Hobby flyers who drive or walk to their flying place need a quadcopter that packs small and is ready in a minute. They buy a folding carbon quadcopter frame as a kit and fit their own motors, electronics and battery. They build it at home and repair it themselves after a crash, so a broken arm must be replaceable with ordinary hand tools without opening the body. The frame lands on damp grass and gritty ground. It sells at a middle price: cost matters, but a loose or drooping arm would matter more.

The maker has a general workshop for machining, sheet work and printing. Outside suppliers offer moulding, casting, forging, springs, composites and surface treatment.

| Need | Target or limit |
|---|---|
| Yearly volume | 1,500 frames |
| Bare frame mass | at most 455 g |
| Full thrust | 18 N at each motor |
| Drifting landing | 30 N sideways on one side of the landing gear |
| Battery and camera together | 5 N |
| Other equipment | 4 N |
| Propellers | 8 inch, neighbouring tips at least 50 mm apart |
| Folded, motors on, propellers off | inside 280 × 250 × 290 mm |
| Folding and locking | no tools, at most 30 N finger pull per arm |
| Free height under the frame for the camera | at least 130 mm |
| Standing on a slope | 20° without tipping |
| Compass | at least 25 mm above the power wiring |

Given interfaces:
- Motor: M3 holes on 16 and 19 mm, 28 mm across, 45 mm high over the shaft, propeller 35 mm above the seat, 60 g with propeller, three 2.5 mm leads.
- Controller board: M3 holes on a 30.5 mm square.
- Battery pack: 35 mm wide, 30 mm high, held by straps.

## Design

## What loads the frame

Two cases size it. At full thrust each motor pulls up with 18 N at the end of an arm that must also fold. In a drifting landing one side of the gear takes 30 N sideways, far below the body. The 5 N and 4 N of equipment are small beside these. Stiffness and play matter more than strength, because a motor that wanders upsets the controller.

## Which way the arms fold

An arm can fold up, flat or down. If it folds up, thrust tries to fold it, and the lock carries everything: 18 N × 113.5 mm = 2.04 N m, or 170 N on a lock 12 mm from the pivot. If it folds flat, any play in the lock lets the motor swing sideways. Folding down lets thrust press the arm against a solid stop, so the lock holds only the arm's weight and landing jolts. The price is height. A folded arm reaches 138 mm below its pivot. The pivot stands 205 mm up, so the mounts hang 67 mm clear of the ground.

The arms lie on the diagonals and rise 5° when spread. The pivots are 82 mm from the centre and the motors 113.5 mm further out. At propeller height, opposite motors are 382 mm apart and neighbours 270 mm. Two 8 inch propellers then leave 67 mm between tips.

## A body of two thin plates

A single 1.6 mm plate would take the arm's moment in bending. About the hinge screws that is 18 N × 140.5 mm = 2.5 N m; over a strip 40 mm wide it gives about 150 MPa and a springy arm. Two such plates 28 mm apart turn it into a push and a pull of 2.5 N m / 28 mm = 90 N, or 1.4 MPa over the same strip. The four hinge bases are the spacers, each with four M2.5 screws above and four below.

The plates are 3K twill carbon-epoxy, 112 mm square. Their corners are cut back to 69 mm from the centre; on the lower plate that clears a folded arm's sleeve, which comes in to 73 mm. The lower plate carries the 30.5 mm board pattern. Carbon conducts, so boards go on insulating posts.

## The hinge and its stop

Each base is a fork with 4.5 mm cheeks. The arm socket has two 3.5 mm lugs between them, on a 4 mm pin. Spread, the lugs' feet stand on a sill about 9.7 mm behind the pivot: 2.04 N m / 9.7 mm = 210 N. The pin carries that plus the thrust, 228 N. In shear this is only about 15 MPa at its threaded end, and in bending 114 N × 4.1 mm / 5.1 mm³ = about 90 MPa, little for hardened steel, so wear decides the material: hardened and ground 42CrMo4, greased.

The pin has 0.04 mm of play, which becomes 0.04 × 113.5 / 9.7 = 0.5 mm at the motor. The bores are therefore H7, and the sill and the feet are held to 0.03 and 0.02 mm from the pivot.

## A lock without slack

A screw or loose pin would need a tool or get lost. I use a 3.95 mm brass bar that slides in two slots and is pushed home by a spring. A plain bar needs clearance to enter; 0.07 mm would add 0.7 mm at the motor. So the bar passes free over a ledge and seats on a slight taper, 13° to its slot. Arm and motor weigh about 1 N and hang some 100 mm out, so they press on it with about 8 N. That pushes it back with 8 × tan 13° = 1.8 N, against 2.8 N from the spring, even without friction.

Folded, the same bar lies under a steep hook on the lugs, so the arms don't flap when carried. Two knobs draw it back against 5 N at the slot's end. A stem on the bar runs in a bush in the base's back and keeps the bar square if only one knob is pulled. A dimple on each cheek is hidden by the knob when the lock is home.

## Arms and motor mounts

The arm is a 16 × 14 mm carbon tube. At the socket's mouth it sees 18 N × 85 mm / 166 mm³ = 9 MPa. A 10 × 8 mm tube would also hold, at 26 MPa, and save about 4 g per arm. I keep 16 mm for 4.6 times the bending stiffness, and because the legs can use the same tube.

A slit sleeve and one M2.5 screw grip it, so a broken tube comes out without opening the body. Each mount is two carbon plates bolted over four moulded clamp halves. Slotted holes take the 16 and 19 mm motor patterns.

## Legs that stand wide

Vertical legs from the same brackets would stand 74 mm apart and tip at about 9.5° with the centre of mass at the upper plate's height. Splayed by 18° they stand 192 mm apart. The side load bends a leg at its bracket with 30 N × cos 18° × 166 mm = 4.7 N m, which is 28 MPa.

Each bracket is screwed through the lower plate into the two hinge bases beside it, so both plates share a landing. A moulded T fitting joins each leg to a 10 mm skid tube with foam sleeves.

## Battery below, compass above

The battery plate hangs on 38 mm posts, which leaves room for a 30 mm pack and its strap. The deck stands on 30 mm posts, away from the power wiring between the centre plates. Motor leads run inside the tube, through a 7.5 mm hole in the socket, between the lugs and out through a 12 mm hole in the base's back. They can also rise through 11 mm holes in the upper plate.

## How 1,500 a year is made

Plates are routed and tubes sawn; neither needs tooling. Hinge bases, sockets and brackets are machined from 6061-T6 and anodised. Casting 6,000 bases would still leave every bore and seat to be machined. The 24,000 clamp halves and 6,000 T halves do repay moulds, in PA6-GF30. Screws, nuts and foam sleeves are bought.

## Assembly and repair

The battery posts go on the lower plate first. Each hinge is built on the bench: socket, pin, bar, stem, spring, then the bush, which loads the spring, and the knobs. Hinges and leg brackets are screwed to the lower plate, then the upper plate closes the body. Deck, battery plate, arms and legs follow. Screws without lock nuts get thread lock.

## Check against the brief

- **Mass:** missed. Body 305 g, arms 4 × 35 g and locks 4 × 6 g come to about 469 g, some 14 g over. The 32 M3 screws are aluminium, because steel ones would add about 16 × 1 g + 16 × 0.3 g = 21 g. Before release each base and its socket must together lose at least 14 g / 4 = 3.5 g, plus what the lock's indicator weighs. Whether the hinges then still carry the pin's 228 N stiffly enough has to be worked out.
- **Thrust, 18 N:** the tube holds by calculation, with 9 MPa against the 500 MPa ordered. The hinge isn't shown to hold: the stress that 210 N makes in its sill and lugs has to be worked out before release. The motor mount's grip with its aluminium bolts is to be tested.
- **Landing, 30 N:** the leg holds at 28 MPa, against the same 500 MPa; the bracket's wings and the T fitting are to be tested.
- **Equipment, 5 N and 4 N:** to be tested with the landing.
- **Tip gap:** met, 67 mm.
- **Folded size:** met, about 254 × 220 × 256 mm.
- **Finger pull:** to be tested. No tool is needed, but freeing the taper is estimated at 3 to 26 N.
- **Ready in a minute:** not shown; unfolding four arms and fitting the propellers has to be timed.
- **Free height:** met, 150 mm under the battery plate's screws.
- **Slope:** met. With the centre of mass as high as the upper plate, it tips at 23°.
- **Compass:** met, 33 mm, if the power wiring stays between the plates. Leads that rise through the upper plate must lie flat on it, which leaves 29 mm.
- **Motor, board and pack:** met. The tube hides the motor's screws, so the motor goes on its plate before the mount is closed. How long the leads last in the fold is to be tested.
- **Arm repair:** met for the frame; one clamp screw frees the tube and four bolts its mount. The motor's leads must first be disconnected and drawn out. Doing so with the body closed isn't shown: it needs plugs within reach between the plates, still to be chosen.
- **Damp and grit:** to be tested. The blackened screws will rust first, and the aluminium ones can corrode where they touch the carbon plates. The blackened screws and nuts must become stainless steel, and the aluminium screws be sealed off from the carbon.
- **Volume and cost:** the processes suit 1,500 a year; the price is not costed.

There are weak spots. A hard landing can push the bar off its taper; the ledge then catches the arm after an estimated 2 mm, and lifting the arm reseats it. I don't accept that, as droop matters more than cost: a stronger spring or a flatter taper must be worked out, within the 30 N pull. A dry bar can stick, so it needs grease. Nor do I accept this: a bar stuck short of home can hold an arm up until a jolt, nothing but the dimple shows it, and the arm can then fold with its propeller turning and cut someone. Before release each lock must get an indicator that can't be overlooked until the bar is home, in a colour that stands out from the red knobs; until then a safe lock is missed. Where it can show has to be worked out: a knob hides only an 8.8 mm disc of the cheek, and one drawn right back lies mostly under the upper plate. The model doesn't have these changes yet: it still has the heavier bases and sockets, the blackened screws and nuts and the unsealed aluminium screws, and its locks keep the spring and taper described above and lack the indicator. The motor mounts have no key, so the builder levels them on a flat table.

design.py (build123d, millimetres) builds the pieces and their assembly, and ends with product, the parts list, where each made piece names the folder of its shop programs. Its other words: bodies: what moves as one, the first standing still; joins: how the copies of a body hold; joints: a tree, each at 0 in the pose drawn; stops: copies that meet at the end of a range; springs: their two ends; order: each copy with the way it comes from, and how far; show: about six seconds of the product at work; carries: the load of its use; yearly: how many are made in a year; spec: the ratings, loads, sizes and flows of such a product; tolerances: datums, sizes and fits that matter, by piece.

FILE: design.py
"""Folding carbon quadcopter frame: four arms on spring-locked hinges, deck, battery plate and T landing gear."""
from math import cos, radians, sin, sqrt, tan

from build123d import *


# Threads: major diameter, tap drill, pitch, clearance hole
M25, M25_CORE, M25_PITCH, M25_CLEAR = 2.5, 2.05, 0.45, 2.8
M3, M3_CORE, M3_PITCH, M3_CLEAR = 3, 2.5, 0.5, 3.3
M5, M5_CORE, M5_PITCH = 5, 4.5, 0.5  # fine
LEAD_IN = 0.3

# Centre plates
SHEET = 1.6
PLATE, PLATE_CORNER, PLATE_ROUND = 112, 14, 4
LOWER_Z = 191
HINGE_R, HINGE_PITCH, LEAD_HOLE = 55, 19.5, 11
STRAP_W = 3
STRAP_SLOTS = [(26.5, 27), (34.5, 31), (42.5, 37), (50.5, 43)]  # distance from the centre, length
UPPER_WINDOW = dict(size=39, corner=12, bar=4.4, hub=15, hole=8.5)
LOWER_WINDOW = dict(size=27, corner=9, bar=3, hub=10, hole=5)
WINDOW_ROUND = 0.8
BOARD_PITCH = 30.5  # standard pattern of flight controllers and four-in-one speed controllers

# Deck, battery plate and their posts
DECK, POST_PITCH = 56, 50
DECK_POST, BATTERY_POST = 30, 38
POST_AF, POST_HEX, POST_WAIST = 5, 7, 4.5
POST_THREAD, POST_DRILL = 5.5, 7
TIE_W = 1.6
DECK_STRAP_X, DECK_STRAP_L = 22.2, 37
DECK_TIE_X, DECK_TIE_Y, DECK_TIE_L, DECK_HOLE = 12.7, 22.6, 16, 2.5
DECK_RAY_R, DECK_RAY_L = 15.7, 13.5
DECK_GUSSET = [(9, 0), (18, -9), (18, 9)]
DECK_EYE_L, DECK_EYE_W, DECK_EYE_ROUND = 17, 8, 2.5
BATTERY_STRAP_X, BATTERY_STRAP_L, BATTERY_STRAP_W = 21, 34, 4.5
BATTERY_TIE_Y, BATTERY_TIE_L, BATTERY_TIE_W = 19, 32, 2.2
BATTERY_HOLE, BATTERY_KEY_Y, BATTERY_KEY_L = 5.5, 8, 6.5
BATTERY_RAY_X, BATTERY_RAY_Y, BATTERY_RAY_L = 11, 9.5, 12

# Hinge base: origin on the pivot, x outward
PIVOT_R, PIVOT_HOLE = 82, 4
DIHEDRAL, FOLDED = 5, 90
BASE_W, FORK_W = 24, 15
BASE_BOTTOM, BASE_TOP, BASE_BACK, BASE_FRONT = -12.5, 15.5, -39.5, -11
BASE_BROW = [(-4, 12.2), (-5.5, 11.4), (-10.2, 11.4), (-13, BASE_TOP)]
CHEEK = 6  # from the pivot to the cheeks' front and underside
NOSE_ROUND, BROW_ROUND, CORNER_ROUND = 7, 2.7, 1.6
FORK_END, FORK_ROUND = -34.5, 6.2
SILL_TOP, SILL_BACK, SILL_W = -9.8, -13.5, 13.6  # the sill across the fork: the spread arm stops on its top, the folded one on its front
HOME_MARK, HOME_MARK_D = (-10.5, 3.6), 1.2  # a dimple that the knob covers only when the lock is home
CHEEK_HOLE, CHEEK_HOLE_R = 3, 7
LOCK_Z, LOCK_SLOT_W, LOCK_SLOT_X, LOCK_SLOT_L = 6.7, 4.05, -15.3, 19.5
SIDE_WINDOW_X, SIDE_WINDOW_Z, SIDE_WINDOW = -21.5, -2.5, (16, 9.5)
SIDE_POCKET_X, SIDE_POCKET_Z, SIDE_POCKET, SIDE_POCKET_DEEP = -34.5, 1.5, (7, 11.5), 4
LEAD_WAY, LEAD_WAY_Z = 12, -4  # for the motor leads
BASE_THREAD, BASE_DRILL = 6.2, 7.1

# Pivot and lock
PIN_D, PIN_HEAD_D, PIN_HEAD_H = 3.96, 5.5, 1
PIN_NECK_D, PIN_NECK_L = 4.02, 4  # pressed into the cheek, so that the pin turns neither with its screw nor with the arm
PIN_L = BASE_W + 0.1  # the screw seats on the pin's end, and can't draw the cheeks on to the lugs
END_THREAD, END_DRILL = 6.8, 8
BAR_D, BAR_L, BAR_HOLE = 3.95, 27.4, 2
BAR_SPREAD = -12  # the bar at home over a spread arm's lugs
GUIDE_D, GUIDE_L, GUIDE_COLLAR_D, GUIDE_COLLAR = 2.46, 27.5, 4.3, 0.8  # the stem that guides the spring and keeps the bar square
GUIDE_PEG_D, GUIDE_PEG = 1.97, 3.7  # slips into the bar with retaining compound, so that it can't rock; the spring seats it
BUSH_AF, BUSH_HEAD, BUSH_L, BUSH_BORE, BUSH_RELIEF = 6, 2, 3, 2.5, (4.3, 0.9)  # goes in last, from behind, and loads the spring
KNOB_D, KNOB_L, KNOB_RIM, KNOB_WAIST_D, KNOB_WAIST_L = 8.8, 8, 1.3, 6.2, 2.5
KNOB_PILOT_D, KNOB_PILOT, KNOB_SINK_D, KNOB_SINK = 4, 1.5, 5.5, 3.2
SPRING_OD, SPRING_WIRE, SPRING_COILS, SPRING_FREE = 4.3, 0.4, 19, 36  # 2.1 N folded, 2.8 N spread, 5 N at the slot's end

# Arm socket: origin on the tube's axis, over the pivot
TUBE_D, TUBE_WALL = 16, 1  # roll-wrapped carbon tube 16 x 14, ground to +0 -0.05
AXIS_RISE = 0.5
SLEEVE_D, SLEEVE_BORE = 19, 16.03
SHOULDER = 6.25  # clears the cheeks all the way round
SOCKET_FLOOR, SOCKET_MOUTH, SOCKET_LEAD_WAY = 9, 28.5, 7.5  # floor and way for the motor leads
SEAM_X, SEAM_W, SEAM_DEEP = 8.5, 0.6, 0.3
LUG_OUTSIDE, LUG_INSIDE, LUG_LEAD_IN = 14.8, 7.8, 0.5
LUG_TOP, LUG_UNDER, TAIL, TAIL_STEP = 8.3, -6.2, -13.3, -5.5  # the lugs' outline is measured from the pivot
TAIL_KNEE, CAM_ROUND, HEEL_X, HEEL_ROUND, TIP_ROUND, SEAT_ROUND = -3, 6, -11.8, 1, 0.3, 2.55
TAIL_ROOT = -7.5  # up to here the lugs' corners are turned with the sleeve
LEDGE_GAP, RAMP, RAMP_H = 0.07, 8, 0.4  # the bar passes free over the ledge and seats on a slight taper, which takes up the arm's play
HOOK = 85  # the flank that lies over a folded arm's bar, too square to cam it out even when greased
HOOK_SEAT = 40  # how far round the hook's root the bar rests
WITNESS_X, WITNESS_D = 17, 2
EAR_R, EAR_OUT, EAR_W, EAR_SPOT = 3, 11.3, 8, 5
SLIT_W, SLIT_ARC, SLIT_OUT, SLIT_END = 1, 12.5, 19.5, 20.5
RELIEF_X, RELIEF_D = 14.3, 3  # the slit ends in this hole

# Motor mount: origin on the motor's axis
MOTOR_X = 113.5
MOUNT_PITCH = (40, 21)
MOUNT_W, MOUNT_LOBE, MOUNT_BACK, MOUNT_TIP = 30, 3, -22, 24.7
MOTOR_HOLE, MOTOR_SLOT_W, MOTOR_SLOT_R = 8.5, 3.2, (8, 11.7)  # takes the 16 x 19 mm M3 pattern of 22 mm motors
MOUNT_LEAD_X, MOUNT_LEAD = -16.3, (3.5, 9.5)
MOUNT_TIE_X, MOUNT_TIE_HALF, MOUNT_TIE_BOW = 21.3, 5.3, 0.5
CLAMP_W, CLAMP_T, CLAMP_H, CLAMP_GAP, DRAFT = 27, 5.2, 12, 0.5, 1
CLAMP_HOLE = (3.45, 3.2)  # cored, at the split and under the plate
CLAMP_CORE_Y, CLAMP_CORE, CLAMP_CORE_DEEP = 5.9, (2.2, 3.4), 3.5
ARM_L = 127

# Landing gear: leg frames have their origin on the skid's axis, z up the leg
TRACK, SPLAY = 192, 18
SKID_D, SKID_L = 10, 254  # roll-wrapped carbon tube 10 x 8
FOAM_D, FOAM_BORE, FOAM_L, FOAM_RIBS, FOAM_GROOVE, FOAM_GROOVE_DEEP = 19.5, 9.5, 93, 6, 2, 1.4
FOAM_END_ROUND, FOAM_RIB_ROUND = 1.5, 0.8
FOAM_GAP = 0.6  # clears the gate mark on the T fitting
TEE_MOUTH, TEE_FLOOR, TEE_KNEE, TEE_FOOT = 24.5, 11, 7, (6, 15)
TEE_SLEEVE_D, TEE_L = 13, 42
TEE_EAR_Y, TEE_EAR_Z, TEE_EAR_R, TEE_EAR_T = 12.7, 19.5, 3.3, 3
TEE_SCREW_Z, TEE_SEAT, TEE_NUT_AF = 7.2, 8, 5.2  # the screw that clamps the skid: one pocket takes head or nut
TEE_CORE_R, TEE_CORE_FOOT, TEE_CORE_Z, TEE_RIB = 7, (4, 11), 2, 5
BRACKET_OUTLINE = [(-14.3, 5.5), (-3, 26.5), (13.8, 43.7), (18.6, 39), (10, 30)]  # half of the flange, seen along the leg
BRACKET_WING, BRACKET_BOSS, BRACKET_ROUND, BRACKET_ROOT = 3, 20, 3, 5.2
BRACKET_UNDER, BRACKET_FLOOR, BRACKET_MOUTH, BRACKET_DRAIN = -7, -5.5, -25, 14
BRACKET_SCREW_Z, BRACKET_SLIT_END = -20.5, -20
BRACKET_CUT_Z, BRACKET_CUT_W, BRACKET_CUT_END = -15, 2, 1  # the cross cut that frees the clamping band

# Places worked out from the sizes
BASE_Z = LOWER_Z + SHEET
PIVOT_Z = BASE_Z - BASE_BOTTOM
UPPER_Z = PIVOT_Z + BASE_TOP
DECK_Z = UPPER_Z + SHEET + DECK_POST
BATTERY_Z = LOWER_Z - BATTERY_POST - SHEET
BASE_SCREW_X = HINGE_R - PIVOT_R
SILL_FRONT = AXIS_RISE - SLEEVE_D / 2
SPRING_FLOOR = BASE_BACK + BUSH_L
SEAT_PLAY = SEAT_ROUND - BAR_D / 2
BAR_BACK = LOCK_SLOT_X - LOCK_SLOT_L / 2 + BAR_D / 2
BAR_FOLDED = LUG_UNDER - BAR_D / 2 - SEAT_PLAY * (1 - cos(radians(HOOK_SEAT)))
EAR_X = SOCKET_MOUTH - EAR_R
SKID_Z = FOAM_D / 2
LEG_TOP = (LOWER_Z - SKID_Z) / cos(radians(SPLAY))
LEG_L = round(LEG_TOP + BRACKET_FLOOR - TEE_FLOOR, 1)
BRACKET_X = TRACK / 2 - (LOWER_Z - SKID_Z) * tan(radians(SPLAY))
BRACKET_HOLES = [((r + HINGE_PITCH / 2) / sqrt(2) - BRACKET_X, side * (r - HINGE_PITCH / 2) / sqrt(2))
                 for side in (1, -1) for r in (HINGE_R - HINGE_PITCH / 2, HINGE_R + HINGE_PITCH / 2)]  # two screws of each hinge base beside the leg
FOAM_GROOVES = [FOAM_L * k / FOAM_RIBS for k in range(1, FOAM_RIBS)]
UP = (Align.CENTER, Align.CENTER, Align.MIN)
DOWN = (Align.CENTER, Align.CENTER, Align.MAX)


def spring_length(bar_x):
    return bar_x - BAR_D / 2 - GUIDE_COLLAR - SPRING_FLOOR


# ---------------------------------------------------------------- carbon plates

def cross_window(size, corner, bar, hub, hole):
    """Four panes round a pierced hub."""
    with BuildSketch() as window:
        RectangleRounded(size, size, corner)
        with PolarLocations(0, 2, angular_range=180):
            Rectangle(2 * size, bar, mode=Mode.SUBTRACT)
        Circle(hub / 2, mode=Mode.SUBTRACT)
        fillet(window.vertices().filter_by(lambda v: min(abs(v.X), abs(v.Y)) < bar / 2 + 0.01), WINDOW_ROUND)
        Circle(hole / 2)
    return window.sketch


def centre_plate(window, side_slots):
    """What both centre plates share: outline, strap slots, window, holes for hinges and posts."""
    panes = cross_window(**window)
    with BuildSketch() as plate:
        Rectangle(PLATE, PLATE)
        chamfer(plate.vertices(), PLATE_CORNER)
        fillet(plate.vertices(), PLATE_ROUND)
        add(panes, mode=Mode.SUBTRACT)
        for start, slots in ((90, STRAP_SLOTS), (0, side_slots)):
            for distance, length in slots:
                with PolarLocations(distance, 2, start):
                    SlotOverall(length, STRAP_W, rotation=90, mode=Mode.SUBTRACT)
        with PolarLocations(HINGE_R, 4, 45), GridLocations(HINGE_PITCH, HINGE_PITCH, 2, 2):
            Circle(M25_CLEAR / 2, mode=Mode.SUBTRACT)
        with GridLocations(POST_PITCH, POST_PITCH, 2, 2):
            Circle(M3_CLEAR / 2, mode=Mode.SUBTRACT)
    return plate.sketch


def make_upper_plate():
    outline = centre_plate(UPPER_WINDOW, STRAP_SLOTS[1:])
    with BuildPart() as plate:
        extrude(outline, SHEET)
        with PolarLocations(HINGE_R, 4, 45):
            Hole(LEAD_HOLE / 2)
    return plate.part


def make_lower_plate():
    outline = centre_plate(LOWER_WINDOW, STRAP_SLOTS[-1:])
    with BuildPart() as plate:
        extrude(outline, SHEET)
        with GridLocations(BOARD_PITCH, BOARD_PITCH, 2, 2):
            Hole(M3_CLEAR / 2)
    return plate.part


def make_deck():
    with BuildSketch() as gusset:
        Polygon(*DECK_GUSSET, align=None)
        fillet(gusset.vertices(), WINDOW_ROUND)
    with BuildSketch() as eye:
        with BuildLine():
            for side in (1, -1):
                ThreePointArc((-DECK_EYE_L / 2, 0), (0, side * DECK_EYE_W / 2), (DECK_EYE_L / 2, 0))
        make_face()
        fillet(eye.vertices(), DECK_EYE_ROUND)
    with BuildPart() as deck:
        with BuildSketch():
            RectangleRounded(DECK, DECK, (DECK - POST_PITCH) / 2)
            add(eye.sketch, mode=Mode.SUBTRACT)
            with PolarLocations(0, 4):
                add(gusset.sketch, mode=Mode.SUBTRACT)
            with PolarLocations(DECK_RAY_R, 4, 45):
                SlotOverall(DECK_RAY_L, TIE_W, mode=Mode.SUBTRACT)  # as wide as the smallest cutter
            with GridLocations(2 * DECK_TIE_X, 2 * DECK_TIE_Y, 2, 2):
                SlotOverall(DECK_TIE_L, TIE_W, mode=Mode.SUBTRACT)
            with PolarLocations(DECK_STRAP_X, 2):
                SlotOverall(DECK_STRAP_L, STRAP_W, rotation=90, mode=Mode.SUBTRACT)
        extrude(amount=SHEET)
        with PolarLocations(DECK_TIE_Y, 2, 90):
            Hole(DECK_HOLE / 2)
        with GridLocations(POST_PITCH, POST_PITCH, 2, 2):
            Hole(M3_CLEAR / 2)
    return deck.part


def make_battery_plate():
    with BuildPart() as plate:
        with BuildSketch():
            RectangleRounded(DECK, DECK, (DECK - POST_PITCH) / 2)
            with PolarLocations(BATTERY_STRAP_X, 2):
                RectangleRounded(BATTERY_STRAP_W, BATTERY_STRAP_L, STRAP_W / 2, mode=Mode.SUBTRACT)
            with PolarLocations(BATTERY_TIE_Y, 2, 90):
                SlotOverall(BATTERY_TIE_L, BATTERY_TIE_W, rotation=90, mode=Mode.SUBTRACT)
            with PolarLocations(BATTERY_KEY_Y, 2, 90):
                SlotOverall(BATTERY_KEY_L, BATTERY_TIE_W, mode=Mode.SUBTRACT)
            for side in (1, -1):
                with PolarLocations(0, 2), Locations((BATTERY_RAY_X, side * BATTERY_RAY_Y)):
                    SlotOverall(BATTERY_RAY_L, TIE_W, rotation=-45 * side, mode=Mode.SUBTRACT)
        extrude(amount=SHEET)
        Hole(BATTERY_HOLE / 2)
        with GridLocations(POST_PITCH, POST_PITCH, 2, 2):
            Hole(M3_CLEAR / 2)
    return plate.part


def make_motor_plate():
    x, y = MOUNT_PITCH[0] / 2, MOUNT_PITCH[1] / 2
    with BuildPart() as plate:
        with BuildSketch() as outline:
            with BuildLine():
                Polyline((x + MOUNT_LOBE, y), (x, y + MOUNT_LOBE), (0, MOUNT_W / 2), (-x, y + MOUNT_LOBE), (MOUNT_BACK, y), (MOUNT_BACK, 0))
                mirror(about=Plane.XZ)
                ThreePointArc((x + MOUNT_LOBE, y), (MOUNT_TIP, 0), (x + MOUNT_LOBE, -y))
            make_face()
            fillet(outline.vertices().filter_by(lambda v: abs(v.X) < 0.01), MOUNT_W)
            with GridLocations(*MOUNT_PITCH, 2, 2):
                Circle(MOUNT_LOBE)
            fillet(outline.vertices().filter_by(lambda v: abs(v.X - MOUNT_BACK) < 0.01 and 1 < abs(v.Y) < y), CORNER_ROUND)
            with PolarLocations(sum(MOTOR_SLOT_R) / 2, 4, 45):
                SlotCenterToCenter(MOTOR_SLOT_R[1] - MOTOR_SLOT_R[0], MOTOR_SLOT_W, mode=Mode.SUBTRACT)
            with Locations((MOUNT_LEAD_X, 0)):
                RectangleRounded(*MOUNT_LEAD, 1.3, mode=Mode.SUBTRACT)
            end = MOUNT_TIE_X - MOUNT_TIE_BOW
            SlotArc(Edge.make_three_point_arc((end, -MOUNT_TIE_HALF), (MOUNT_TIE_X, 0), (end, MOUNT_TIE_HALF)), STRAP_W, mode=Mode.SUBTRACT)
        extrude(amount=SHEET)
        Hole(MOTOR_HOLE / 2)
        with GridLocations(*MOUNT_PITCH, 2, 2):
            Hole(M3_CLEAR / 2)
    return plate.part


# ---------------------------------------------------------------- posts and tubes

def post(length):
    """Hexagon bar, waisted between its two tapped ends."""
    corner, waist = POST_AF / 2 / cos(radians(30)), POST_WAIST / 2
    with BuildPart() as piece:
        with BuildSketch():
            RegularPolygon(corner, 6)
        extrude(amount=length)
        with BuildSketch(Plane.XZ):
            Polygon((corner, POST_HEX), (corner, length - POST_HEX), (waist, length - POST_HEX), (waist, POST_HEX), align=None)
        revolve(axis=Axis.Z, mode=Mode.SUBTRACT)
        with Locations(Plane.XY.offset(length), Plane.YX):
            CounterBoreHole(M3_CORE / 2, M3 / 2, POST_THREAD, POST_DRILL)
    return piece.part


def make_deck_post():
    return post(DECK_POST)


def make_battery_post():
    return post(BATTERY_POST)


def tube(d, length):
    with BuildPart() as piece:
        with BuildSketch():
            Circle(d / 2)
            Circle(d / 2 - TUBE_WALL, mode=Mode.SUBTRACT)
        extrude(amount=length)
    return piece.part


def make_arm_tube():
    return tube(TUBE_D, ARM_L)


def make_leg_tube():
    return tube(TUBE_D, LEG_L)


def make_skid_tube():
    return tube(SKID_D, SKID_L)


# ---------------------------------------------------------------- hinge

def base_outline(foot=BASE_FRONT):
    """The base from the side; the cheeks' front leans by the dihedral."""
    def front(z):
        return CHEEK / cos(radians(DIHEDRAL)) - z * tan(radians(DIHEDRAL)), z
    nose, brow, throat = front(-CHEEK), front(BASE_BROW[0][1]), (foot, -CHEEK)
    with BuildSketch() as side:
        Polygon((BASE_BACK, BASE_BOTTOM), (foot, BASE_BOTTOM), throat, nose, brow, *BASE_BROW, (BASE_BACK, BASE_TOP), align=None)
        for corner, radius in ((nose, NOSE_ROUND), (brow, BROW_ROUND), (throat, CORNER_ROUND), (BASE_BROW[1], CORNER_ROUND), (BASE_BROW[2], CORNER_ROUND)):
            fillet(side.vertices().sort_by_distance(corner)[0], radius)
    return side.sketch


def base_openings():
    """The lock's slot and the window, through both walls."""
    with BuildSketch() as openings:
        with Locations((LOCK_SLOT_X, LOCK_Z)):
            SlotOverall(LOCK_SLOT_L, LOCK_SLOT_W)
        with Locations((SIDE_WINDOW_X, SIDE_WINDOW_Z)):
            RectangleRounded(*SIDE_WINDOW, BROW_ROUND)
    return openings.sketch


def base_pocket():
    with BuildSketch() as pocket:
        with Locations((SIDE_POCKET_X, SIDE_POCKET_Z)):
            RectangleRounded(*SIDE_POCKET, BROW_ROUND)
    return pocket.sketch


def base_well():
    """The fork is open right through behind the sill."""
    with BuildSketch() as well:
        with Locations(((FORK_END + SILL_BACK) / 2, 0)):
            RectangleRounded(SILL_BACK - FORK_END, FORK_W, FORK_ROUND)
    return well.sketch


def make_hinge_base():
    outline, openings, pocket, well = base_outline(), base_openings(), base_pocket(), base_well()
    with BuildPart() as base:
        extrude(Plane.XZ * outline, BASE_W / 2, both=True)
        with Locations((BASE_FRONT, 0, BASE_BOTTOM)):
            Box(SILL_FRONT - BASE_FRONT, SILL_W, SILL_TOP - BASE_BOTTOM, align=(Align.MIN, Align.CENTER, Align.MIN))
        with BuildSketch(Plane.XY.offset(SILL_TOP)):
            RectangleRounded(-2 * FORK_END, FORK_W, FORK_ROUND)
        extrude(amount=BASE_TOP - SILL_TOP, mode=Mode.SUBTRACT)
        extrude(well, BASE_BOTTOM, mode=Mode.SUBTRACT)
        extrude(Plane.XZ * openings, BASE_W / 2, both=True, mode=Mode.SUBTRACT)
        for side in (1, -1):
            extrude(Plane.XZ.offset(side * BASE_W / 2) * pocket, SIDE_POCKET_DEEP, both=True, mode=Mode.SUBTRACT)
        with Locations(Plane.XZ):
            Hole(PIVOT_HOLE / 2)
            with Locations((0, CHEEK_HOLE_R), (-CHEEK_HOLE_R, 0)):
                Hole(CHEEK_HOLE / 2)
        for side in (1, -1):
            with Locations(Pos(HOME_MARK[0], side * BASE_W / 2, HOME_MARK[1]) * Rot(90 * side, 0, 0)):
                Cone(HOME_MARK_D / 2, 0, HOME_MARK_D / 2, align=UP, mode=Mode.SUBTRACT)
        with BuildSketch(Plane.YZ.offset(BASE_BACK)):
            for z, d in ((LOCK_Z, M5), (LEAD_WAY_Z, LEAD_WAY)):
                with Locations((0, z)):
                    Circle(d / 2)
        extrude(amount=FORK_END + FORK_ROUND - BASE_BACK, mode=Mode.SUBTRACT)
        with Locations(Pos(BASE_SCREW_X, 0, BASE_TOP), Pos(BASE_SCREW_X, 0, BASE_BOTTOM) * Rot(180, 0, 0)):
            with Locations((-HINGE_PITCH / 2, 0)), GridLocations(0, HINGE_PITCH, 1, 2):
                CounterBoreHole(M25_CORE / 2, M25 / 2, BASE_THREAD, BASE_DRILL)
            with Locations((HINGE_PITCH / 2, 0)), GridLocations(0, HINGE_PITCH, 1, 2):
                Hole(M25 / 2, BASE_TOP - LOCK_Z)
    return base.part


def sleeve_with_ear(root):
    """Across a clamping sleeve; the ear points to -y and has fillets of radius root."""
    with BuildSketch() as section:
        Circle(SLEEVE_D / 2)
        Rectangle(EAR_W, EAR_OUT + EAR_R, align=(Align.CENTER, Align.MAX))
        fillet(section.vertices().filter_by(lambda v: -EAR_OUT < v.Y < -EAR_W / 2), root)
    return section.sketch


def lug_seats():
    """Where the ledge meets its ramp, where the lug's underside meets its hook, and the hook's tip."""
    bar = Vector(BAR_SPREAD, LOCK_Z).rotate(Axis.Z, -DIHEDRAL)
    ramp = bar.X + BAR_D / 2 * tan(radians(RAMP / 2)) - LEDGE_GAP / tan(radians(RAMP)), bar.Y - BAR_D / 2 - LEDGE_GAP
    hook = -LOCK_Z + SEAT_PLAY * sin(radians(HOOK_SEAT)) - SEAT_ROUND * tan(radians(HOOK / 2)), LUG_UNDER
    flank = (LUG_UNDER - foot_z(hook[0])) * cos(radians(DIHEDRAL)) / sin(radians(HOOK + DIHEDRAL))
    return ramp, hook, (hook[0] - flank * cos(radians(HOOK)), LUG_UNDER - flank * sin(radians(HOOK)))


def foot_z(x):
    """The lug's foot lies flat on the sill when the arm is spread."""
    return SILL_TOP / cos(radians(DIHEDRAL)) - x * tan(radians(DIHEDRAL))


def lug_outline():
    """A lug from the side. Spread, its tail lies between the sill and the bar; folded, its hook lies over the bar; in between, the bar rides on its heel."""
    ramp, hook, toe = lug_seats()
    tip, knee, heel, root, crest = (TAIL, ramp[1]), (TAIL, TAIL_KNEE), (HEEL_X, foot_z(HEEL_X)), (SHOULDER, LUG_UNDER), (TAIL_STEP, LUG_TOP)
    ridge, rim = (ramp[0] + RAMP_H / tan(radians(RAMP)), ramp[1] + RAMP_H), -AXIS_RISE - SLEEVE_D / 2
    with BuildSketch() as side:
        with BuildLine():
            Polyline(ridge, ramp, tip, knee, heel, toe, hook, root, (SHOULDER, rim), (SOCKET_FLOOR, rim), (SOCKET_FLOOR, LUG_TOP), crest)
            RadiusArc(crest, ridge, SEAT_ROUND)
        make_face()
        for radius, corners in ((SEAT_ROUND, (ramp, hook, root)), (TIP_ROUND, (ridge, tip, toe, crest)), (CAM_ROUND, (knee,)), (HEEL_ROUND, (heel,))):
            fillet([side.vertices().sort_by_distance(corner)[0] for corner in corners], radius)
    return side.sketch


def make_arm_socket():
    lug, ear = Plane.XZ * Pos(0, -AXIS_RISE) * lug_outline(), sleeve_with_ear(CORNER_ROUND)
    with BuildPart() as socket:
        extrude(lug, LUG_OUTSIDE / 2, both=True)
        extrude(lug, LUG_INSIDE / 2, both=True, mode=Mode.SUBTRACT)
        with BuildSketch(Plane.YZ.offset(TAIL_ROOT)):
            Circle(SLEEVE_D)
            Circle(SLEEVE_D / 2, mode=Mode.SUBTRACT)
        extrude(amount=SOCKET_MOUTH, mode=Mode.SUBTRACT)
        with BuildSketch(), Locations((TAIL, LUG_OUTSIDE / 2), (TAIL, -LUG_OUTSIDE / 2)):
            RegularPolygon(LUG_LEAD_IN, 4)
        extrude(amount=SLEEVE_D, both=True, mode=Mode.SUBTRACT)
        with Locations(Plane.YZ.offset(SHOULDER)):
            Cylinder(SLEEVE_D / 2, SOCKET_MOUTH - SHOULDER, align=UP)
        extrude(Plane.YZ.offset(EAR_X) * ear, EAR_R, both=True)
        with BuildSketch(Plane.XZ):
            with Locations((EAR_X, -EAR_OUT)):
                Rectangle(4 * EAR_R, 2 * EAR_R, align=(Align.CENTER, Align.MAX))
                Circle(EAR_R, mode=Mode.SUBTRACT)
        extrude(amount=EAR_W, both=True, mode=Mode.SUBTRACT)
        with BuildSketch():
            with Locations((SEAM_X, SLEEVE_D / 2)):
                Rectangle(SEAM_W, 2 * SEAM_DEEP)
            bore = SLEEVE_BORE / 2
            Polygon((0, 0), (SOCKET_MOUTH, 0), (SOCKET_MOUTH, bore + LEAD_IN), (SOCKET_MOUTH - LEAD_IN, bore), (SOCKET_FLOOR, bore), (SOCKET_FLOOR, SOCKET_LEAD_WAY / 2), (0, SOCKET_LEAD_WAY / 2), align=None)
        revolve(axis=Axis.X, mode=Mode.SUBTRACT)
        with BuildSketch(Plane.XZ):
            with Locations((SOCKET_MOUTH, -SLIT_OUT)):
                SlotCenterToCenter(2 * (SOCKET_MOUTH - SLIT_END), 2 * SLIT_ARC)
        extrude(amount=SLIT_W / 2, both=True, mode=Mode.SUBTRACT)
        with Locations((RELIEF_X, 0, 0)):
            Cylinder(RELIEF_D / 2, SLEEVE_D, align=DOWN, mode=Mode.SUBTRACT)
        with Locations(Plane.XZ):
            with Locations((0, -AXIS_RISE)):
                Hole(PIVOT_HOLE / 2)
            with Locations((WITNESS_X, 0)):
                Hole(WITNESS_D / 2)
            with Locations((EAR_X, -EAR_OUT)):
                Hole(M25 / 2)
            with Locations((EAR_X, -EAR_OUT, EAR_W / 2)):
                CounterBoreHole(M25_CLEAR / 2, EAR_SPOT / 2, 0, EAR_W / 2)
    return socket.part


def make_pivot_pin():
    """Hardened, ground and brass-plated: it carries some 12 times the force at the motor, and runs greased."""
    with BuildPart() as pin:
        Cylinder(PIN_HEAD_D / 2, PIN_HEAD_H, align=DOWN)
        Cylinder(PIN_NECK_D / 2, PIN_NECK_L, align=UP)
        Cylinder(PIN_D / 2, PIN_L, align=UP)
        ends = pin.edges().filter_by(GeomType.CIRCLE).sort_by(Axis.Z)
        chamfer([ends[0], ends[-1]], LEAD_IN)
        with Locations((0, 0, PIN_L)):
            CounterBoreHole(M25_CORE / 2, M25 / 2, END_THREAD, END_DRILL)
    return pin.part


def make_lock_bar():
    with BuildPart() as bar:
        Cylinder(BAR_D / 2, BAR_L)
        chamfer(bar.edges().filter_by(GeomType.CIRCLE), LEAD_IN)
        with Locations(Plane.XY.offset(BAR_L / 2), Plane.YX.offset(BAR_L / 2)):
            CounterBoreHole(M25_CORE / 2, M25 / 2, END_THREAD, END_DRILL)
        with Locations(Plane.YZ):
            Hole(BAR_HOLE / 2)
    return bar.part


def make_spring_guide():
    """Origin on the face of the collar that bears on the bar"""
    with BuildPart() as guide:
        Cylinder(GUIDE_PEG_D / 2, GUIDE_PEG, align=UP)
        Cylinder(GUIDE_COLLAR_D / 2, GUIDE_COLLAR, align=DOWN)
        Cylinder(GUIDE_D / 2, GUIDE_COLLAR + GUIDE_L, align=DOWN)
        ends = guide.edges().filter_by(GeomType.CIRCLE).sort_by(Axis.Z)
        chamfer([ends[0], ends[-1]], LEAD_IN)
    return guide.part


def make_guide_bush():
    """M5 x 0.5, with its origin under the head"""
    with BuildPart() as bush:
        with BuildSketch():
            RegularPolygon(BUSH_AF / 2, 6, major_radius=False)
        extrude(amount=-BUSH_HEAD)
        Cylinder(BUSH_RELIEF[0] / 2, BUSH_RELIEF[1], align=UP)
        with Locations((0, 0, BUSH_RELIEF[1])):
            Cylinder(M5 / 2, BUSH_L - BUSH_RELIEF[1], align=UP)
        chamfer(bush.edges().sort_by(Axis.Z)[-1], LEAD_IN)
        with Locations((0, 0, BUSH_L)):
            CounterSinkHole(BUSH_BORE / 2, BUSH_BORE / 2 + LEAD_IN, counter_sink_angle=90)
    return bush.part


def make_lock_knob():
    with BuildPart() as knob:
        Cylinder(KNOB_D / 2, KNOB_L, align=UP)
        chamfer(knob.edges().filter_by(GeomType.CIRCLE), LEAD_IN)
        with BuildSketch(Plane.XZ):
            with Locations((KNOB_WAIST_D / 2, KNOB_RIM)):
                Rectangle(KNOB_D, KNOB_WAIST_L, align=Align.MIN)
        revolve(axis=Axis.Z, mode=Mode.SUBTRACT)
        with Locations((0, 0, KNOB_L)):
            CounterBoreHole(M25_CLEAR / 2, KNOB_SINK_D / 2, KNOB_SINK)
        Hole(KNOB_PILOT_D / 2, KNOB_PILOT)
    return knob.part


def coil(bar_x):
    with BuildPart() as spring:
        Cylinder(SPRING_OD / 2, spring_length(bar_x), align=UP)
        Hole(SPRING_OD / 2 - SPRING_WIRE)
    return spring.part


def make_lock_spring():
    return coil(BAR_FOLDED)


def make_lock_spring_spread():
    """The same spring, as it sits behind a spread arm's bar."""
    return coil(BAR_SPREAD)


# ---------------------------------------------------------------- clamps and landing gear

def make_clamp_half():
    """Origin on the tube's axis, which runs along x."""
    with BuildPart() as clamp:
        with BuildSketch(Plane.XY.offset(CLAMP_GAP / 2)):
            RectangleRounded(CLAMP_T, CLAMP_W, 0.6)
        extrude(amount=CLAMP_H - CLAMP_GAP / 2, taper=DRAFT)
        with Locations(Plane.YZ):
            Hole(TUBE_D / 2)
        with GridLocations(0, MOUNT_PITCH[1], 1, 2):
            Cone(CLAMP_HOLE[0] / 2, CLAMP_HOLE[1] / 2, CLAMP_H, align=UP, mode=Mode.SUBTRACT)
        with BuildSketch(Plane.XY.offset(CLAMP_H)), GridLocations(0, 2 * CLAMP_CORE_Y, 1, 2):
            RectangleRounded(*CLAMP_CORE, WINDOW_ROUND)
        extrude(amount=-CLAMP_CORE_DEEP, taper=DRAFT, mode=Mode.SUBTRACT)
    return clamp.part


def bracket_sleeve():
    section = sleeve_with_ear(BRACKET_ROOT)
    with BuildSketch() as sleeve:
        add(section, rotation=-90)
    return sleeve.sketch


def bracket_flange():
    throat = BRACKET_OUTLINE[-1]
    with BuildSketch() as flange:
        Polygon(*[(x, -y) for x, y in BRACKET_OUTLINE], *BRACKET_OUTLINE[::-1], align=None)
        corners = flange.vertices()
        fillet(corners.filter_by(lambda v: abs(v.X - throat[0]) < 0.01), BRACKET_ROOT)
        fillet([flange.vertices().sort_by_distance(v)[0] for v in corners if abs(v.X - throat[0]) > 0.01], BRACKET_ROUND)
    return flange.sketch


def make_leg_bracket():
    """A clamping sleeve under a flange whose wings are screwed through the lower plate to two hinge bases, z up the leg"""
    sleeve, flange = bracket_sleeve(), bracket_flange()
    top = Plane.XY.rotated((0, SPLAY, 0))
    with BuildPart() as bracket:
        extrude(flange, -BRACKET_MOUTH, both=True)
        split(bisect_by=top, keep=Keep.BOTTOM)
        with BuildSketch(top.offset(-BRACKET_WING)):
            Rectangle(PLATE, PLATE)
            Rectangle(PLATE, BRACKET_BOSS, mode=Mode.SUBTRACT)
        extrude(amount=2 * BRACKET_MOUTH, mode=Mode.SUBTRACT)
        with Locations((0, 0, BRACKET_UNDER)):
            Box(PLATE, BRACKET_BOSS, PLATE, align=DOWN, mode=Mode.SUBTRACT)
        extrude(Plane.XY.offset(BRACKET_MOUTH) * sleeve, BRACKET_UNDER - BRACKET_MOUTH)
        with Locations(Plane.YX.offset(-BRACKET_MOUTH)):
            CounterBoreHole(BRACKET_DRAIN / 2, SLEEVE_BORE / 2, BRACKET_FLOOR - BRACKET_MOUTH)
            Cone(SLEEVE_BORE / 2, SLEEVE_BORE / 2 + LEAD_IN, LEAD_IN, align=DOWN, mode=Mode.SUBTRACT)
        with Locations((BRACKET_CUT_END, 0, BRACKET_CUT_Z)):
            Box(SLEEVE_D, BRACKET_BOSS, BRACKET_CUT_W, align=(Align.MAX, Align.CENTER, Align.CENTER), mode=Mode.SUBTRACT)
        with BuildSketch(Plane.XZ):
            with Locations((-SLIT_OUT, BRACKET_MOUTH)):
                SlotCenterToCenter(2 * (BRACKET_SLIT_END - BRACKET_MOUTH), 2 * SLIT_ARC, rotation=90)
        extrude(amount=SLIT_W / 2, both=True, mode=Mode.SUBTRACT)
        with Locations(Plane.XZ):
            with Locations((-EAR_OUT, BRACKET_SCREW_Z)):
                Hole(M25 / 2)
            with Locations((-EAR_OUT, BRACKET_SCREW_Z, EAR_W / 2)):
                CounterBoreHole(M25_CLEAR / 2, EAR_SPOT / 2, 0, EAR_W / 2)
        with Locations(top), Locations(*BRACKET_HOLES):
            Hole(M25_CLEAR / 2)
    return bracket.part


def flared(radius, foot, foot_z, top_z):
    """A round body along the leg that flares out along the skid below its knee."""
    with BuildPart() as body:
        with BuildSketch(Plane.XY.offset(foot_z)):
            Ellipse(foot[1], foot[0], rotation=-90)
        with BuildSketch(Plane.XY.offset(TEE_KNEE)):
            Ellipse(radius, radius, rotation=-90)
        loft(ruled=True)
        with Locations((0, 0, TEE_KNEE)):
            Cylinder(radius, top_z - TEE_KNEE, rotation=(0, 0, -90), align=UP)
    return body.part


def tee_core():
    """The two hollows beside the through screw's rib"""
    room = flared(TEE_CORE_R, TEE_CORE_FOOT, TEE_CORE_Z, TEE_FLOOR)
    with BuildPart() as core:
        add(room)
        with BuildSketch(Plane.YZ):
            Rectangle(TEE_RIB, 2 * TEE_MOUTH)
        extrude(amount=SLEEVE_D / 2, taper=-DRAFT, mode=Mode.SUBTRACT)
    return core.part


def make_tee_half():
    """Half a T fitting, on the +x side of the plane through leg and skid; two alike make the fitting."""
    skin, core = flared(SLEEVE_D / 2, TEE_FOOT, 0, TEE_MOUTH), tee_core()
    with BuildPart() as half:
        add(skin)
        with Locations(Plane.XZ):
            Cylinder(TEE_SLEEVE_D / 2, TEE_L)
        with BuildSketch(Plane.YZ), Locations((0, TEE_EAR_Z)):
            SlotCenterToCenter(2 * TEE_EAR_Y, 2 * TEE_EAR_R)
        extrude(amount=TEE_EAR_T, taper=DRAFT)
        split(bisect_by=Plane.YZ.offset(CLAMP_GAP / 2))
        with BuildSketch(Plane.YZ.offset(TEE_SEAT)), Locations((0, TEE_SCREW_Z)):
            RegularPolygon(TEE_NUT_AF / 2, 6, major_radius=False)
        extrude(amount=TEE_EAR_T, taper=-DRAFT, mode=Mode.SUBTRACT)
        with Locations((0, 0, TEE_FLOOR)):
            Cylinder(TUBE_D / 2, TEE_MOUTH, align=UP, mode=Mode.SUBTRACT)
        with Locations(Plane.XZ):
            Hole(SKID_D / 2)
        add(core, mode=Mode.SUBTRACT)
        with Locations(Plane.YZ), Locations((0, TEE_SCREW_Z), (TEE_EAR_Y, TEE_EAR_Z), (-TEE_EAR_Y, TEE_EAR_Z)):
            Hole(M25_CLEAR / 2)
    return half.part


# ---------------------------------------------------------------- standard parts

def make_foam_sleeve():
    """Ribbed sleeve, as sold for 10 mm landing skids."""
    with BuildPart() as sleeve:
        with BuildSketch(Plane.XZ) as section:
            with Locations((FOAM_BORE / 2, 0)):
                Rectangle((FOAM_D - FOAM_BORE) / 2, FOAM_L, align=Align.MIN)
            chamfer(section.vertices().group_by(Axis.X)[0], FOAM_RIB_ROUND)
            with Locations(*[(FOAM_D / 2, z) for z in FOAM_GROOVES]):
                Rectangle(2 * FOAM_GROOVE_DEEP, FOAM_GROOVE, mode=Mode.SUBTRACT)
            rim = section.vertices().group_by(Axis.X)[-1].sort_by(Axis.Y)
            fillet(rim[1:-1], FOAM_RIB_ROUND)
            fillet([section.vertices().sort_by_distance(v)[0] for v in (rim[0], rim[-1])], FOAM_END_ROUND)
        revolve(axis=Axis.Z)
    return sleeve.part


def cap_screw(length):
    """ISO 4762, M2.5."""
    with BuildPart() as screw:
        Cylinder(4.5 / 2, M25, align=UP)
        chamfer(screw.edges().sort_by(Axis.Z)[-1], 0.2)
        Cylinder(M25 / 2, length, align=DOWN)
        with BuildSketch(Plane.XY.offset(M25)):
            RegularPolygon(1, 6, major_radius=False)
        extrude(amount=-1.3, mode=Mode.SUBTRACT)
    return screw.part


def domed_screw(d, length, head_d, rim, crown_d, height):
    with BuildPart() as screw:
        with BuildSketch(Plane.XZ):
            with BuildLine():
                Polyline((crown_d / 2, height), (0, height), (0, -length), (d / 2, -length), (d / 2, 0), (head_d / 2, 0), (head_d / 2, rim))
                RadiusArc((head_d / 2, rim), (crown_d / 2, height), -0.6 * head_d)
            make_face()
        revolve(axis=Axis.Z)
    return screw.part


def button_screw(length):
    """ISO 7380, M3."""
    blank = domed_screw(M3, length, 5.7, 0.3, 2.6, 1.65)
    with BuildPart() as screw:
        add(blank)
        with BuildSketch(Plane.XY.offset(1.65)):
            RegularPolygon(1, 6, major_radius=False)
        extrude(amount=-1.1, mode=Mode.SUBTRACT)
    return screw.part


def make_pivot_screw():
    """ISO 7045, M2.5 x 6."""
    blank = domed_screw(M25, 6, 5, 0.9, 2.9, 2.1)
    with BuildPart() as screw:
        add(blank)
        with Locations((0, 0, 2.1)), PolarLocations(0, 2, angular_range=180):
            Box(2.7, 0.6, 2.4, mode=Mode.SUBTRACT)
    return screw.part


def nut(d, af, height, collar=0):
    with BuildPart() as piece:
        with BuildSketch():
            RegularPolygon(af / 2, 6, major_radius=False)
        extrude(amount=height)
        if collar:
            Cylinder(0.475 * af, height + collar, align=UP)
            fillet(piece.edges().sort_by(Axis.Z)[-1], collar / 2)
        Hole(d / 2)
    return piece.part

# ---------------------------------------------------------------- places

CORNERS = {"front right": -45, "rear right": 45, "rear left": 135, "front left": 225}
TILTS = [-DIHEDRAL, FOLDED, FOLDED, FOLDED]
BAR_XS = [BAR_SPREAD, BAR_FOLDED, BAR_FOLDED, BAR_FOLDED]
FLIP, TO_X, TO_Y, TO_MINUS_Y, HALF_TURN = Rot(180, 0, 0), Rot(0, 90, 0), Rot(-90, 0, 0), Rot(90, 0, 0), Rot(0, 0, 180)

hinges = [Rot(0, 0, angle) * Pos(PIVOT_R, 0, PIVOT_Z) for angle in CORNERS.values()]
arms = [hinge * Rot(0, tilt, 0) * Pos(0, 0, AXIS_RISE) for hinge, tilt in zip(hinges, TILTS)]
bars = [hinge * Pos(x, 0, LOCK_Z) for hinge, x in zip(hinges, BAR_XS)]
seats = [hinge * Pos(SPRING_FLOOR, 0, LOCK_Z) * TO_X for hinge in hinges]
knobs = [bar * side * Pos(0, 0, BAR_L / 2 - KNOB_PILOT) for bar in bars for side in (TO_Y, TO_MINUS_Y)]
mounts = [arm * Pos(MOTOR_X, 0, 0) for arm in arms]
sides = [Rot(0, 0, angle) for angle in (0, 180)]
legs = [side * Pos(TRACK / 2, 0, SKID_Z) * Rot(0, -SPLAY, 0) for side in sides]
brackets = [leg * Pos(0, 0, LEG_TOP) for leg in legs]
tee_ears = [leg * Pos(0, y, TEE_EAR_Z) for leg in legs for y in (-TEE_EAR_Y, TEE_EAR_Y)]
post_places = GridLocations(POST_PITCH, POST_PITCH, 2, 2).local_locations
base_screws = [hinge * Pos(BASE_SCREW_X, 0, 0) * at for hinge in hinges for at in GridLocations(HINGE_PITCH, HINGE_PITCH, 2, 2).local_locations]
mount_bolts = [mount * at for mount in mounts for at in GridLocations(*MOUNT_PITCH, 2, 2).local_locations]
lower_screws = [at for at in base_screws if abs(at.position.X) < abs(at.position.Y)]
bracket_screws = [side * Pos(BRACKET_X + x, y, LOWER_Z - BRACKET_WING) for side in sides for x, y in BRACKET_HOLES]

if __name__ == "__main__":
    base, socket, pin, bar, knob = make_hinge_base(), make_arm_socket(), make_pivot_pin(), make_lock_bar(), make_lock_knob()
    spring, guide, bush, pivot_screw = make_lock_spring(), make_spring_guide(), make_guide_bush(), make_pivot_screw()
    arm_tube, clamp, motor_plate = make_arm_tube(), make_clamp_half(), make_motor_plate()
    deck_post, battery_post = make_deck_post(), make_battery_post()
    bracket, leg_tube, skid, foam = make_leg_bracket(), make_leg_tube(), make_skid_tube(), make_foam_sleeve()
    tee_half = make_tee_half()
    plate_screw, clamp_screw, bracket_screw, tee_screw = cap_screw(6), cap_screw(8), cap_screw(10), cap_screw(18)
    post_screw, mount_bolt = button_screw(6), button_screw(32)
    mount_nut, tee_nut = nut(M3, 5.5, 2.4, collar=1.6), nut(M25, 5, 2)
    assembly = Compound(children=[
        Pos(0, 0, LOWER_Z) * make_lower_plate(),  # Lower plate-1
        Pos(0, 0, UPPER_Z) * make_upper_plate(),  # Upper plate-1
        Pos(0, 0, DECK_Z) * make_deck(),  # Deck-1
        Pos(0, 0, BATTERY_Z) * make_battery_plate(),  # Battery plate-1
        *[Pos(0, 0, UPPER_Z + SHEET) * at * deck_post for at in post_places],  # Deck post
        *[Pos(0, 0, BATTERY_Z + SHEET) * at * battery_post for at in post_places],  # Battery post
        *[Pos(0, 0, z) * at * post_screw for z in (BASE_Z, DECK_Z + SHEET) for at in post_places],  # Post screw, thread lock
        *[Pos(0, 0, z) * at * FLIP * post_screw for z in (UPPER_Z, BATTERY_Z) for at in post_places],  # Post screw, thread lock
        *[at * base for at in hinges],  # Hinge base
        *[at * Pos(0, 0, BASE_BOTTOM - SHEET) * FLIP * plate_screw for at in lower_screws],  # Plate screw, thread lock
        *[at * Pos(0, 0, BASE_TOP + SHEET) * plate_screw for at in base_screws],  # Plate screw, thread lock
        *[at * FLIP * bracket_screw for at in bracket_screws],  # Bracket screw, thread lock
        *[at * Pos(0, BASE_W / 2, 0) * TO_MINUS_Y * pin for at in hinges],  # Pivot pin
        *[at * Pos(0, BASE_W / 2 - PIN_L, 0) * TO_MINUS_Y * pivot_screw for at in hinges],  # Pivot screw, thread lock
        *[at * TO_Y * bar for at in bars],  # Lock bar
        *[at * Pos(-BAR_D / 2, 0, 0) * TO_X * guide for at in bars],  # Spring guide
        *[at * Pos(0, 0, -BUSH_L) * bush for at in seats],  # Guide bush, thread lock
        seats[0] * make_lock_spring_spread(),  # Lock spring spread-1
        *[at * spring for at in seats[1:]],  # Lock spring
        *[at * knob for at in knobs],  # Lock knob
        *[at * Pos(0, 0, KNOB_L - KNOB_SINK) * clamp_screw for at in knobs],  # Knob screw, thread lock
        *[at * socket for at in arms],  # Arm socket
        *[at * Pos(EAR_X, -EAR_W / 2, -EAR_OUT) * TO_MINUS_Y * clamp_screw for at in arms],  # Clamp screw, thread lock
        *[at * Pos(SOCKET_FLOOR, 0, 0) * TO_X * arm_tube for at in arms],  # Arm tube
        *[at * face * Pos(x, 0, 0) * clamp for at in mounts for face in (Pos(), FLIP) for x in (-MOUNT_PITCH[0] / 2, MOUNT_PITCH[0] / 2)],  # Clamp half
        *[at * face * Pos(0, 0, CLAMP_H) * motor_plate for at in mounts for face in (Pos(), FLIP)],  # Motor plate
        *[at * Pos(0, 0, CLAMP_H + SHEET) * mount_bolt for at in mount_bolts],  # Mount bolt
        *[at * FLIP * Pos(0, 0, CLAMP_H + SHEET) * mount_nut for at in mount_bolts],  # Mount nut
        *[at * bracket for at in brackets],  # Leg bracket
        *[at * Pos(-EAR_OUT, -EAR_W / 2, BRACKET_SCREW_Z) * TO_MINUS_Y * clamp_screw for at in brackets],  # Clamp screw, thread lock
        *[at * Pos(0, 0, TEE_FLOOR) * leg_tube for at in legs],  # Leg tube
        *[at * face * tee_half for at in legs for face in (Pos(), HALF_TURN)],  # Tee half
        *[at * HALF_TURN * Pos(TEE_EAR_T, 0, 0) * TO_X * clamp_screw for at in tee_ears],  # Clamp screw, thread lock
        *[at * Pos(TEE_EAR_T, 0, 0) * TO_X * tee_nut for at in tee_ears],  # Tee nut
        *[at * Pos(TEE_SEAT, 0, TEE_SCREW_Z) * TO_X * tee_screw for at in legs],  # Tee screw, thread lock
        *[at * HALF_TURN * Pos(TEE_SEAT, 0, TEE_SCREW_Z) * TO_X * Rot(0, 0, 90) * tee_nut for at in legs],  # Tee nut
        *[at * Pos(0, -SKID_L / 2, 0) * TO_Y * skid for at in legs],  # Skid tube
        *[at * way * Pos(0, 0, TEE_L / 2 + FOAM_GAP) * foam for at in legs for way in (TO_Y, TO_MINUS_Y)],  # Foam sleeve
    ])


# ---------------------------------------------------------------- product

def copies(name, first, count=1):
    return [f"{name}-{first + k}" for k in range(count)]


def screws(kind, first, count=1):
    return copies(f"{kind} screw, thread lock", first, count)


def point(place, x=0, y=0, z=0):
    return [round(v, 4) for v in (place * Pos(x, y, z)).position]


def way(place, x=0, y=0, z=0):
    return [round(v, 6) for v in (place * Pos(x, y, z)).position - place.position]


def put(names, direction, travel):
    return {"put": names, "from": direction, "travel": travel}


def made(name, material, finish, **more):
    return {name: {"folder": name.split(",")[0].lower().replace(" ", "_"), "material": material, "finish": finish, **more}}


def bush_thread(male, start, end):
    return [{"male": male, "d": M5, "pitch": M5_PITCH, "from": start, "to": end}]


ABOVE, BELOW = [0, 0, 1], [0, 0, -1]
SPRINGS = ["Lock spring spread-1", *copies("Lock spring", 1, 3)]
STROKES = [BAR_BACK - x for x in BAR_XS]
FOLDS, LOCKS = [f"{c} fold" for c in CORNERS], [f"{c} lock" for c in CORNERS]
SPREAD_AT, FOLDED_AT = [-DIHEDRAL - tilt for tilt in TILTS], [FOLDED - tilt for tilt in TILTS]

bodies, joints, stops, springs, joins, hinge_steps, arm_steps, leg_steps = {"frame": ["Lower plate-1"]}, [], [], [], [], [], [], []
for k, corner in enumerate(CORNERS):
    n, hinge, arm = k + 1, hinges[k], arms[k]
    the_base, the_socket, the_bar, the_guide, the_tube = (f"{name}-{n}" for name in ("Hinge base", "Arm socket", "Lock bar", "Spring guide", "Arm tube"))
    halves, plates = copies("Clamp half", 4 * k + 1, 4), copies("Motor plate", 2 * k + 1, 2)
    bolts, nuts = copies("Mount bolt", 4 * k + 1, 4), copies("Mount nut", 4 * k + 1, 4)
    two_knobs, knob_screws = copies("Lock knob", 2 * k + 1, 2), screws("Knob", 2 * k + 1, 2)
    outward, inward, left, right = way(hinge, x=1), way(hinge, x=-1), way(hinge, y=1), way(hinge, y=-1)
    bodies[f"{corner} arm"] = [the_socket, *screws("Clamp", n), the_tube, *halves, *plates, *bolts, *nuts]
    bodies[f"{corner} latch"] = [the_bar, the_guide, *two_knobs, *knob_screws]
    # The bar locks the arm both spread and folded: the knobs are pinched and drawn back to move it, and slots and lugs are greased
    joints += [
        {"name": FOLDS[k], "type": "hinge", "on": "frame", "moves": f"{corner} arm", "at": point(hinge), "axis": left,
         "range": [SPREAD_AT[k], FOLDED_AT[k]], "after": {LOCKS[k]: STROKES[k]}, "holds_by": [the_bar, the_socket]},
        {"name": LOCKS[k], "type": "slide", "on": "frame", "moves": f"{corner} latch", "at": point(bars[k]), "axis": outward, "range": [STROKES[k], 0]}]
    stops += [
        {"joint": FOLDS[k], "at": SPREAD_AT[k], "between": [the_socket, the_base]},
        {"joint": FOLDS[k], "at": FOLDED_AT[k], "between": [the_socket, the_base]},
        {"joint": LOCKS[k], "at": STROKES[k], "between": [the_bar, the_base]},
        {"joint": LOCKS[k], "at": 0, "between": [the_bar, the_socket]}]
    springs.append({"copy": SPRINGS[k], "from": ["frame", point(seats[k])], "to": [f"{corner} latch", point(bars[k], x=-BAR_D / 2 - GUIDE_COLLAR)]})
    joins += [[f"Pivot pin-{n}", the_base, "press"], [the_guide, the_bar, "glue"], [the_socket, the_tube, "clamp"], *[[half, the_tube, "clamp"] for half in halves]]
    hinge_steps.append({"group": f"{corner} hinge", "steps": [
        {"put": [the_base]}, put([the_socket], outward, 25), put([f"Pivot pin-{n}"], left, 30), put(screws("Pivot", n), right, 10),
        put([the_bar], left, 30), put([the_guide], inward, 36), put([SPRINGS[k]], inward, 32), put([f"Guide bush, thread lock-{n}"], inward, 12),
        put(two_knobs[:1], left, 10), put(two_knobs[1:], right, 10), put(knob_screws[:1], left, 12), put(knob_screws[1:], right, 12)]})
    top, under = way(arm, z=1), way(arm, z=-1)
    arm_steps += [
        {"group": f"{corner} boom", "steps": [
            {"put": [the_tube]}, put(halves[:2], top, 15), put(halves[2:], under, 15), put(plates[:1], top, 10), put(plates[1:], under, 10),
            put(bolts, top, 35), put(nuts, under, 10)]},
        put([f"@{corner} boom"], way(arm, x=1), 25), put(screws("Clamp", n), right, 12)]
for k, leg in enumerate(legs):
    n, outer, inner = k + 1, way(leg, x=1), way(leg, x=-1)
    the_leg, the_skid, sleeves, halves = f"Leg tube-{n}", f"Skid tube-{n}", copies("Foam sleeve", 2 * k + 1, 2), copies("Tee half", 2 * k + 1, 2)
    joins += [[f"Leg bracket-{n}", the_leg, "clamp"], *[[sleeve, the_skid, "press"] for sleeve in sleeves],
              *[[half, held, "clamp"] for half in halves for held in (the_leg, the_skid)]]
    leg_steps += [
        {"group": f"leg {n}", "steps": [
            {"put": halves[1:]}, put([the_skid], outer, 15), put([the_leg], outer, 20), put(halves[:1], outer, 15),
            put([f"Tee nut-{4 + n}"], inner, 8), put(screws("Tee", n), outer, 22),
            put(screws("Clamp", 2 * k + 7, 2), inner, 15), put(copies("Tee nut", 2 * k + 1, 2), outer, 10),
            put(sleeves[:1], way(leg, y=1), 115), put(sleeves[1:], way(leg, y=-1), 115)]},
        put([f"@leg {n}"], way(leg, z=-1), 28), put(screws("Clamp", 4 + n), way(leg, y=-1), 15)]

# The arm's stops and its lock are all sized from the pivot bores
CHEEK_Y, LUG_Y = (BASE_W + FORK_W) / 4, (LUG_OUTSIDE + LUG_INSIDE) / 4
tolerances = {
    "Hinge base": {"general": "ISO 2768-mK", "datums": [[BASE_BACK + 1, 0, BASE_BOTTOM], [0, CHEEK_Y, PIVOT_HOLE / 2]], "features": [
        {"at": [0, CHEEK_Y, PIVOT_HOLE / 2], "size": "H7"},
        {"at": [BASE_FRONT, 0, SILL_TOP], "place": 0.03},
        {"at": [LOCK_SLOT_X, CHEEK_Y, LOCK_Z + LOCK_SLOT_W / 2], "place": 0.03}]},
    "Arm socket": {"general": "ISO 2768-mK", "datums": [[EAR_X, 0, SLEEVE_BORE / 2], [0, LUG_Y, PIVOT_HOLE / 2 - AXIS_RISE]], "features": [
        {"at": [0, LUG_Y, PIVOT_HOLE / 2 - AXIS_RISE], "size": "H7"},
        {"at": [EAR_X, 0, SLEEVE_BORE / 2], "size": "H8"},
        {"at": [TAIL + 1, LUG_Y, lug_seats()[0][1] - AXIS_RISE], "place": 0.02},
        {"at": [HEEL_X + 2, LUG_Y, foot_z(HEEL_X + 2) - AXIS_RISE], "place": 0.02}]}}

CARBON_GRADE = "3K twill carbon-epoxy"  # what is ordered: 50 GPa and 500 MPa in bending, or more
CARBON = "phenolic laminate"
ALLOY, NYLON, BRASS, STEEL, STAINLESS = "aluminium 6061-T6", "PA6-GF30", "brass C360", "alloy steel 42CrMo4", "stainless steel 304"
CARBON_LOOK, ANODISED, MOULDED = "#2b2b2d plastic", "#1c1c1f anodised aluminium", "#232427 plastic"

product = {
    "name": "Folding carbon quadcopter frame",
    "yearly": 1500,
    "pieces": {
        **made("Lower plate", CARBON, CARBON_LOOK), **made("Upper plate", CARBON, CARBON_LOOK), **made("Deck", CARBON, CARBON_LOOK),
        **made("Battery plate", CARBON, CARBON_LOOK), **made("Motor plate", CARBON, CARBON_LOOK),
        **made("Arm tube", CARBON, CARBON_LOOK), **made("Leg tube", CARBON, CARBON_LOOK), **made("Skid tube", CARBON, CARBON_LOOK),
        **made("Deck post", ALLOY, ANODISED), **made("Battery post", ALLOY, ANODISED),
        **made("Hinge base", ALLOY, ANODISED, threads=bush_thread(False, [BASE_BACK, 0, LOCK_Z], [FORK_END, 0, LOCK_Z])),
        **made("Guide bush, thread lock", BRASS, "brass", threads=bush_thread(True, [0, 0, BUSH_RELIEF[1]], [0, 0, BUSH_L])),
        **made("Spring guide", STAINLESS, "stainless steel"), **made("Arm socket", ALLOY, ANODISED), **made("Leg bracket", ALLOY, ANODISED),
        **made("Lock knob", ALLOY, "#c0281e anodised aluminium"), **made("Pivot pin", STEEL, "brass"), **made("Lock bar", BRASS, "brass"),
        # One spring, listed twice for its two fitted lengths
        **made("Lock spring", STAINLESS, "stainless steel"), **made("Lock spring spread", STAINLESS, "stainless steel"),
        **made("Clamp half", NYLON, MOULDED), **made("Tee half", NYLON, MOULDED),
        "Foam sleeve": {"bought": "ribbed foam landing skid sleeve 10 x 19.5 x 93", "material": "foam", "finish": "black foam", "grams": 2},
        "Plate screw, thread lock": {"bought": "ISO4762 M2.5x6", "finish": "blackened steel"},
        "Bracket screw, thread lock": {"bought": "ISO4762 M2.5x10", "finish": "blackened steel"},
        "Clamp screw, thread lock": {"bought": "ISO4762 M2.5x8", "finish": "blackened steel"},  # tightened to 0.3 N m
        "Knob screw, thread lock": {"bought": "ISO4762 M2.5x8", "finish": "blackened steel"},
        "Tee screw, thread lock": {"bought": "ISO4762 M2.5x18", "finish": "blackened steel"},
        "Pivot screw, thread lock": {"bought": "ISO7045 M2.5x6", "finish": "stainless steel"},
        "Post screw, thread lock": {"bought": "ISO7380 M3x6", "material": ALLOY, "finish": ANODISED},
        "Mount bolt": {"bought": "ISO7380 M3x32", "material": ALLOY, "finish": ANODISED},
        "Mount nut": {"bought": "ISO10511 M3", "finish": "blackened steel"},
        "Tee nut": {"bought": "ISO4032 M2.5", "finish": "zinc steel"},
    },
    "bodies": bodies, "joins": joins, "joints": joints, "stops": stops, "springs": springs, "tolerances": tolerances,
    "order": [
        {"put": ["Lower plate-1"]},
        put(copies("Battery post", 1, 4), BELOW, 10), put(screws("Post", 1, 4), ABOVE, 10),
        *hinge_steps, *[put([f"@{corner} hinge"], way(hinge, x=1), 45) for corner, hinge in zip(CORNERS, hinges)],
        put(screws("Plate", 1, 8), BELOW, 10), put(copies("Leg bracket", 1, 2), BELOW, 10), put(screws("Bracket", 1, 8), BELOW, 12),
        {"group": "top", "steps": [{"put": ["Upper plate-1"]}, put(copies("Deck post", 1, 4), ABOVE, 10), put(screws("Post", 9, 4), BELOW, 10)]},
        put(["@top"], ABOVE, 15), put(screws("Plate", 9, 16), ABOVE, 10),
        put(["Deck-1"], ABOVE, 10), put(screws("Post", 5, 4), ABOVE, 10),
        put(["Battery plate-1"], BELOW, 10), put(screws("Post", 13, 4), BELOW, 10),
        *arm_steps, *leg_steps],
    "show": [
        {"move": dict(zip(LOCKS[1:], STROKES[1:])), "seconds": 0.4},
        {"move": dict(zip(FOLDS[1:], SPREAD_AT[1:])), "seconds": 1.5},
        {"move": dict.fromkeys(LOCKS[1:], BAR_SPREAD - BAR_FOLDED), "seconds": 0.7},
        {"move": dict(zip(LOCKS, STROKES)), "seconds": 0.5},
        {"move": dict(zip(FOLDS, FOLDED_AT)), "seconds": 1.5},
        {"move": dict.fromkeys(LOCKS[1:], 0), "seconds": 0.4},
        {"move": {FOLDS[0]: 0}, "seconds": 1},
        {"move": {LOCKS[0]: 0}, "seconds": 0.3}],
    "carries": [{"on": ["Battery plate-1"], "newtons": 5}, {"on": ["Upper plate-1"], "newtons": 4}],
    "spec": {
        "grams": 455,
        "loads": [{"on": "Motor plate-1", "newtons": 18, "way": way(arms[0], z=1), "at": point(mounts[0], z=CLAMP_H + SHEET)},
                  {"on": "Skid tube-1", "newtons": 30, "way": [1, 0, 0], "at": point(legs[0])}],  # full thrust; a drifting landing
        "mates": [["Lower plate-1", "holes 30.5"]]},
}
